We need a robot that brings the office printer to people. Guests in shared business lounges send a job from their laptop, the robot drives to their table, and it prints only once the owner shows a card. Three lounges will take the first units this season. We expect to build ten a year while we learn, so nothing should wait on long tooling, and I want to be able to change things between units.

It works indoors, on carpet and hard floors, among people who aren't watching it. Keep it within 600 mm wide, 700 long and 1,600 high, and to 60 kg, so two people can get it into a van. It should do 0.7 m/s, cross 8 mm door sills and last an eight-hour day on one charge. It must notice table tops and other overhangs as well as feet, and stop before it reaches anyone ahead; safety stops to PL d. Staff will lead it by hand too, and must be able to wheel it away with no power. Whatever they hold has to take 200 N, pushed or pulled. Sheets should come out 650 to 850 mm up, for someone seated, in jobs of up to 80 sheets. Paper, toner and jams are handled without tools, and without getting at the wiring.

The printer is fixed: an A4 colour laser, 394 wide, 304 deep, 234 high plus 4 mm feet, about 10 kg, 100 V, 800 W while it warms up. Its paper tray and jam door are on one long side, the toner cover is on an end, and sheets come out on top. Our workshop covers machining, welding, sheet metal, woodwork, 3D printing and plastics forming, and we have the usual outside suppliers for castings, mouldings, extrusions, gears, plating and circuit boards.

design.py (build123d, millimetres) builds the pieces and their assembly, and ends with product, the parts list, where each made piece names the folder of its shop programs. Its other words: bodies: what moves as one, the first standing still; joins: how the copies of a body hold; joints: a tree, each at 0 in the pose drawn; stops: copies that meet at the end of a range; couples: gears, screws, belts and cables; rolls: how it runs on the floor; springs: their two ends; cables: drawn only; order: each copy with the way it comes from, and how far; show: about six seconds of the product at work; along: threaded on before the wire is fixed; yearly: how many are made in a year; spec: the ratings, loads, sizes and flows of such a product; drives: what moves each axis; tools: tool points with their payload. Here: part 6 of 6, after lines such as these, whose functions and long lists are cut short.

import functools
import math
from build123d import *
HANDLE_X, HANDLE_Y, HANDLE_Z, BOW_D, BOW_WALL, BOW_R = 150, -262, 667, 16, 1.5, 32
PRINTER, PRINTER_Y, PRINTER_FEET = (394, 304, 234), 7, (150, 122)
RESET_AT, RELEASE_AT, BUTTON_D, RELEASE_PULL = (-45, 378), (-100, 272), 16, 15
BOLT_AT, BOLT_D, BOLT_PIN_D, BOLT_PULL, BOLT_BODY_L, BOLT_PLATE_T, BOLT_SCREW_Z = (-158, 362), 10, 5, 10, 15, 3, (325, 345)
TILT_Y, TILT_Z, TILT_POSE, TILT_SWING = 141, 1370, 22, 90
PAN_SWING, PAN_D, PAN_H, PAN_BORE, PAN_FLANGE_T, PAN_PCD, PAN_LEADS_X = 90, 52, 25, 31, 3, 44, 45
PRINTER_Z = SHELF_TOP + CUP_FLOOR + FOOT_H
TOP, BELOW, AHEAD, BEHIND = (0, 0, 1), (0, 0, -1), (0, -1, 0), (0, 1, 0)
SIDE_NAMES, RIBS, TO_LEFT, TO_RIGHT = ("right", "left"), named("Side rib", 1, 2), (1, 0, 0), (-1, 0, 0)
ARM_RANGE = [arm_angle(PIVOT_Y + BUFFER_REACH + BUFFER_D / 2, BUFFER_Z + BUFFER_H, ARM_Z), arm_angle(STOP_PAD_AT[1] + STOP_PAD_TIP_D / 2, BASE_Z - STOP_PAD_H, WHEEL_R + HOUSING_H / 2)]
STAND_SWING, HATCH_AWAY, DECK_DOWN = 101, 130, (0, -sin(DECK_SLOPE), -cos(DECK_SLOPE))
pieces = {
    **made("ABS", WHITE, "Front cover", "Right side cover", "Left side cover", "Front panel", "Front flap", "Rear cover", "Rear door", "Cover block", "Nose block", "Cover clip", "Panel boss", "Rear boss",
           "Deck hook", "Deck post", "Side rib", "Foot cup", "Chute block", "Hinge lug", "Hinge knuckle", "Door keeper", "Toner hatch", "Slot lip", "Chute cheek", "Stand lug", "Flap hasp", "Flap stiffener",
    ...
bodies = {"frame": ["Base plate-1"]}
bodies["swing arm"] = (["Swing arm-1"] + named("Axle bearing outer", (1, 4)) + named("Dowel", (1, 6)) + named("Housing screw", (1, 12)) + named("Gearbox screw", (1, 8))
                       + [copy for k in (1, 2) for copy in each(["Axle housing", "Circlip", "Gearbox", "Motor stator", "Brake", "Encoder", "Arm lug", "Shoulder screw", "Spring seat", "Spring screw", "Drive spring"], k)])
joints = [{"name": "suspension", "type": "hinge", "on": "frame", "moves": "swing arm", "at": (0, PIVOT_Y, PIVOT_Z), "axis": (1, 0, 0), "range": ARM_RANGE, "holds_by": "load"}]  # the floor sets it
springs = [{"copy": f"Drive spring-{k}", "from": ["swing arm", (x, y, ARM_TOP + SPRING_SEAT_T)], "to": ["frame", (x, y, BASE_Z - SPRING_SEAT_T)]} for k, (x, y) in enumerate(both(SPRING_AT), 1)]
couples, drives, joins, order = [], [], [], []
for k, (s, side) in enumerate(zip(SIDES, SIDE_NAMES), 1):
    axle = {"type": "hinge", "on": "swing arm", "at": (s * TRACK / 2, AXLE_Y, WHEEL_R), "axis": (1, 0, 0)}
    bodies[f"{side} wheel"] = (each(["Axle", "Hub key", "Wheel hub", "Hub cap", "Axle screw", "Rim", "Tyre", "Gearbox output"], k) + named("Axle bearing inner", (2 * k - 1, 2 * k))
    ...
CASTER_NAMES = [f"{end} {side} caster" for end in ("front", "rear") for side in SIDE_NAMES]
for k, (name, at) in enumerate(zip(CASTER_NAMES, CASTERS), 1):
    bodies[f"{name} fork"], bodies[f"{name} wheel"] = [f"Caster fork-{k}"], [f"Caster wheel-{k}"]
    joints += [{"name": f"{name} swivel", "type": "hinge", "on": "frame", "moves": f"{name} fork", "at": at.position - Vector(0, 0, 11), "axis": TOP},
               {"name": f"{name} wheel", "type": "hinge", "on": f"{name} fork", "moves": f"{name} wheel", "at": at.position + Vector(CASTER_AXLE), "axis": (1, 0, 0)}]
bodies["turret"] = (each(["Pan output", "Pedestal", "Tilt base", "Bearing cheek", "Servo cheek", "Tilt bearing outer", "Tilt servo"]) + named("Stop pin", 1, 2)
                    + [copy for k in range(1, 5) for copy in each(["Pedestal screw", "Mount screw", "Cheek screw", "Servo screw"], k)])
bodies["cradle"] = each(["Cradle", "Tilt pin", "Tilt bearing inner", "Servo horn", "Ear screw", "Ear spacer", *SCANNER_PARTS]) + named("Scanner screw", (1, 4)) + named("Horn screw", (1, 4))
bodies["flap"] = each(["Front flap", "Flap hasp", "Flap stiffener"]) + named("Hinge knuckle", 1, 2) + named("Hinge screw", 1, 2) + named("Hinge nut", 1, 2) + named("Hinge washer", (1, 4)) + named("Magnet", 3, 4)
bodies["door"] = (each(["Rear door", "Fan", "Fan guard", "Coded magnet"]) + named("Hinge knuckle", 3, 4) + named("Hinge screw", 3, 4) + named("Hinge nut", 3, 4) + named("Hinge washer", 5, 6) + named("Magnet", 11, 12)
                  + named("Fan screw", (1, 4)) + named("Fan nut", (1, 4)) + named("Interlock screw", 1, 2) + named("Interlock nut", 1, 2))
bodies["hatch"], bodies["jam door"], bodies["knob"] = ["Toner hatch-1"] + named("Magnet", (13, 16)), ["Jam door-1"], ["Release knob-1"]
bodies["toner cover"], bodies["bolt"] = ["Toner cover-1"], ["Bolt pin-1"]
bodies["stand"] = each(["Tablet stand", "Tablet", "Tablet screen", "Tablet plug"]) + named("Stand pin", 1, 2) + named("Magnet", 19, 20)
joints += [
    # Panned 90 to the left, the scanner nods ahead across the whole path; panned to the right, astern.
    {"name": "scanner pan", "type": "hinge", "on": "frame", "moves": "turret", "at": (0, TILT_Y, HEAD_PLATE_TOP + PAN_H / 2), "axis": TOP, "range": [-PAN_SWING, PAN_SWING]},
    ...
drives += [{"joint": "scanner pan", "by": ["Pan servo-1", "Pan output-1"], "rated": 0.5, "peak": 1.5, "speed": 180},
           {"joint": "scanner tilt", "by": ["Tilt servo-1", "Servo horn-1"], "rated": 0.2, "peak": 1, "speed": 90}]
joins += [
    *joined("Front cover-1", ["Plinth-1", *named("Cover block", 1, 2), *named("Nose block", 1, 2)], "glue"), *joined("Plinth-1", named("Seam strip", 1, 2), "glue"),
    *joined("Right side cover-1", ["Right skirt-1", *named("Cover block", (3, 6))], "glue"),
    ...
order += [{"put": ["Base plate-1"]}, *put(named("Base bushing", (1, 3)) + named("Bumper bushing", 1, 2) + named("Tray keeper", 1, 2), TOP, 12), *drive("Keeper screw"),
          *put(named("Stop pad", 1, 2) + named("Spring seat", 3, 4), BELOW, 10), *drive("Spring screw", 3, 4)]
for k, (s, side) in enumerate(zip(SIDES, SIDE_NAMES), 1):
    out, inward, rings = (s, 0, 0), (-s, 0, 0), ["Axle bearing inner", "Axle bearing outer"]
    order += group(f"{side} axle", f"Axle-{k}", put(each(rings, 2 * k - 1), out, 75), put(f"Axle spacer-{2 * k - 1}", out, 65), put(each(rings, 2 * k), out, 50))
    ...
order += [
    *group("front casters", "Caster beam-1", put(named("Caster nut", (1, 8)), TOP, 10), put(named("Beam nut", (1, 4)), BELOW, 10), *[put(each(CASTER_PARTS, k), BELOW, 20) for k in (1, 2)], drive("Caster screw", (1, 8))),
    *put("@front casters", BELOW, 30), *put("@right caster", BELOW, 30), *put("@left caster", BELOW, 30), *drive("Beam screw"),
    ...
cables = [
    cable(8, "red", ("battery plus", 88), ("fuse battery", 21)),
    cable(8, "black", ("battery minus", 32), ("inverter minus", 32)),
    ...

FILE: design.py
product = {
    "name": "Self-driving office printer",
    "yearly": 10,
    "pieces": pieces,
    "bodies": bodies,
    "joins": joins,
    "joints": joints,
    "stops": [
        {"joint": "suspension", "at": ARM_RANGE[0], "between": ["Swing arm-1", "Buffer-1"]}, {"joint": "suspension", "at": ARM_RANGE[1], "between": ["Axle housing-1", "Stop pad-1"]},
        {"joint": "scanner tilt", "at": TILT_POSE, "between": ["Cradle-1", "Stop pin-1"]}, {"joint": "scanner tilt", "at": TILT_POSE - TILT_SWING, "between": ["Cradle-1", "Stop pin-2"]},
        {"joint": "front flap", "at": 0, "between": ["Hinge knuckle-1", "Hinge lug-1"]}, {"joint": "front flap", "at": 90, "between": ["Front flap-1", "Hinge lug-1"]},
        {"joint": "rear door", "at": 0, "between": ["Hinge knuckle-3", "Hinge lug-3"]}, {"joint": "rear door", "at": 90, "between": ["Rear door-1", "Hinge lug-3"]},
        {"joint": "jam door", "at": 90, "between": ["Jam door-1", "Printer-1"]}, {"joint": "toner cover", "at": 90, "between": ["Toner cover-1", "Printer-1"]},
        {"joint": "tablet stand", "at": 0, "between": ["Tablet stand-1", "Deck-1"]}, {"joint": "tablet stand", "at": STAND_SWING, "between": ["Tablet screen-1", "Slot lip-1"]},
        *[{"joint": "flap bolt", "at": at, "between": ["Bolt pin-1", "Bolt body-1"]} for at in (0, BOLT_PULL)],
        *[{"joint": "brake release", "at": at, "between": ["Release knob-1", "Release body-1"]} for at in (0, RELEASE_PULL)],
    ],
    "springs": springs,
    "couples": couples,
    "drives": drives,
    "rolls": {"along": AHEAD, "wheels": [[f"{side} wheel", f"Tyre-{k}"] for k, side in enumerate(SIDE_NAMES, 1)] + [[f"{name} wheel", f"Caster wheel-{k}"] for k, name in enumerate(CASTER_NAMES, 1)]},
    "cables": cables,
    "order": order,
    "tools": [{"on": "Printer shelf-1", "at": (0, PRINTER_Y, PRINTER_Z), "payload_kg": 1}],
    "show": [
        {"move": {"roll": 90, "scanner pan": PAN_SWING, "scanner tilt": TILT_POSE}, "seconds": 0.9},
        {"move": {"roll": 240, "scanner tilt": TILT_POSE - TILT_SWING}, "seconds": 1.3},
        {"move": {"rear door": 90, "tablet stand": STAND_SWING}, "seconds": 0.6},
        {"move": {"jam door": 90}, "seconds": 0.4},
        {"move": {"jam door": 0}, "seconds": 0.4},
        {"move": {"rear door": 0, "tablet stand": 0, "scanner pan": -PAN_SWING, "scanner tilt": TILT_POSE}, "seconds": 1.2},
        {"move": {"roll": 0, "scanner pan": 0, "scanner tilt": 0}, "seconds": 2.4},
    ],
    "spec": {
        "grams": 60000,
        "volts": 25.6, "run_hours": 8,
        "loads": [*[{"on": "Handle bow-1", "newtons": 200, "way": way, "at": (0, HANDLE_Y, HANDLE_Z)} for way in (AHEAD, BEHIND)], {"joint": "left wheel", "newton_metres": 12}, {"joint": "right wheel", "newton_metres": 12}],
    },
}
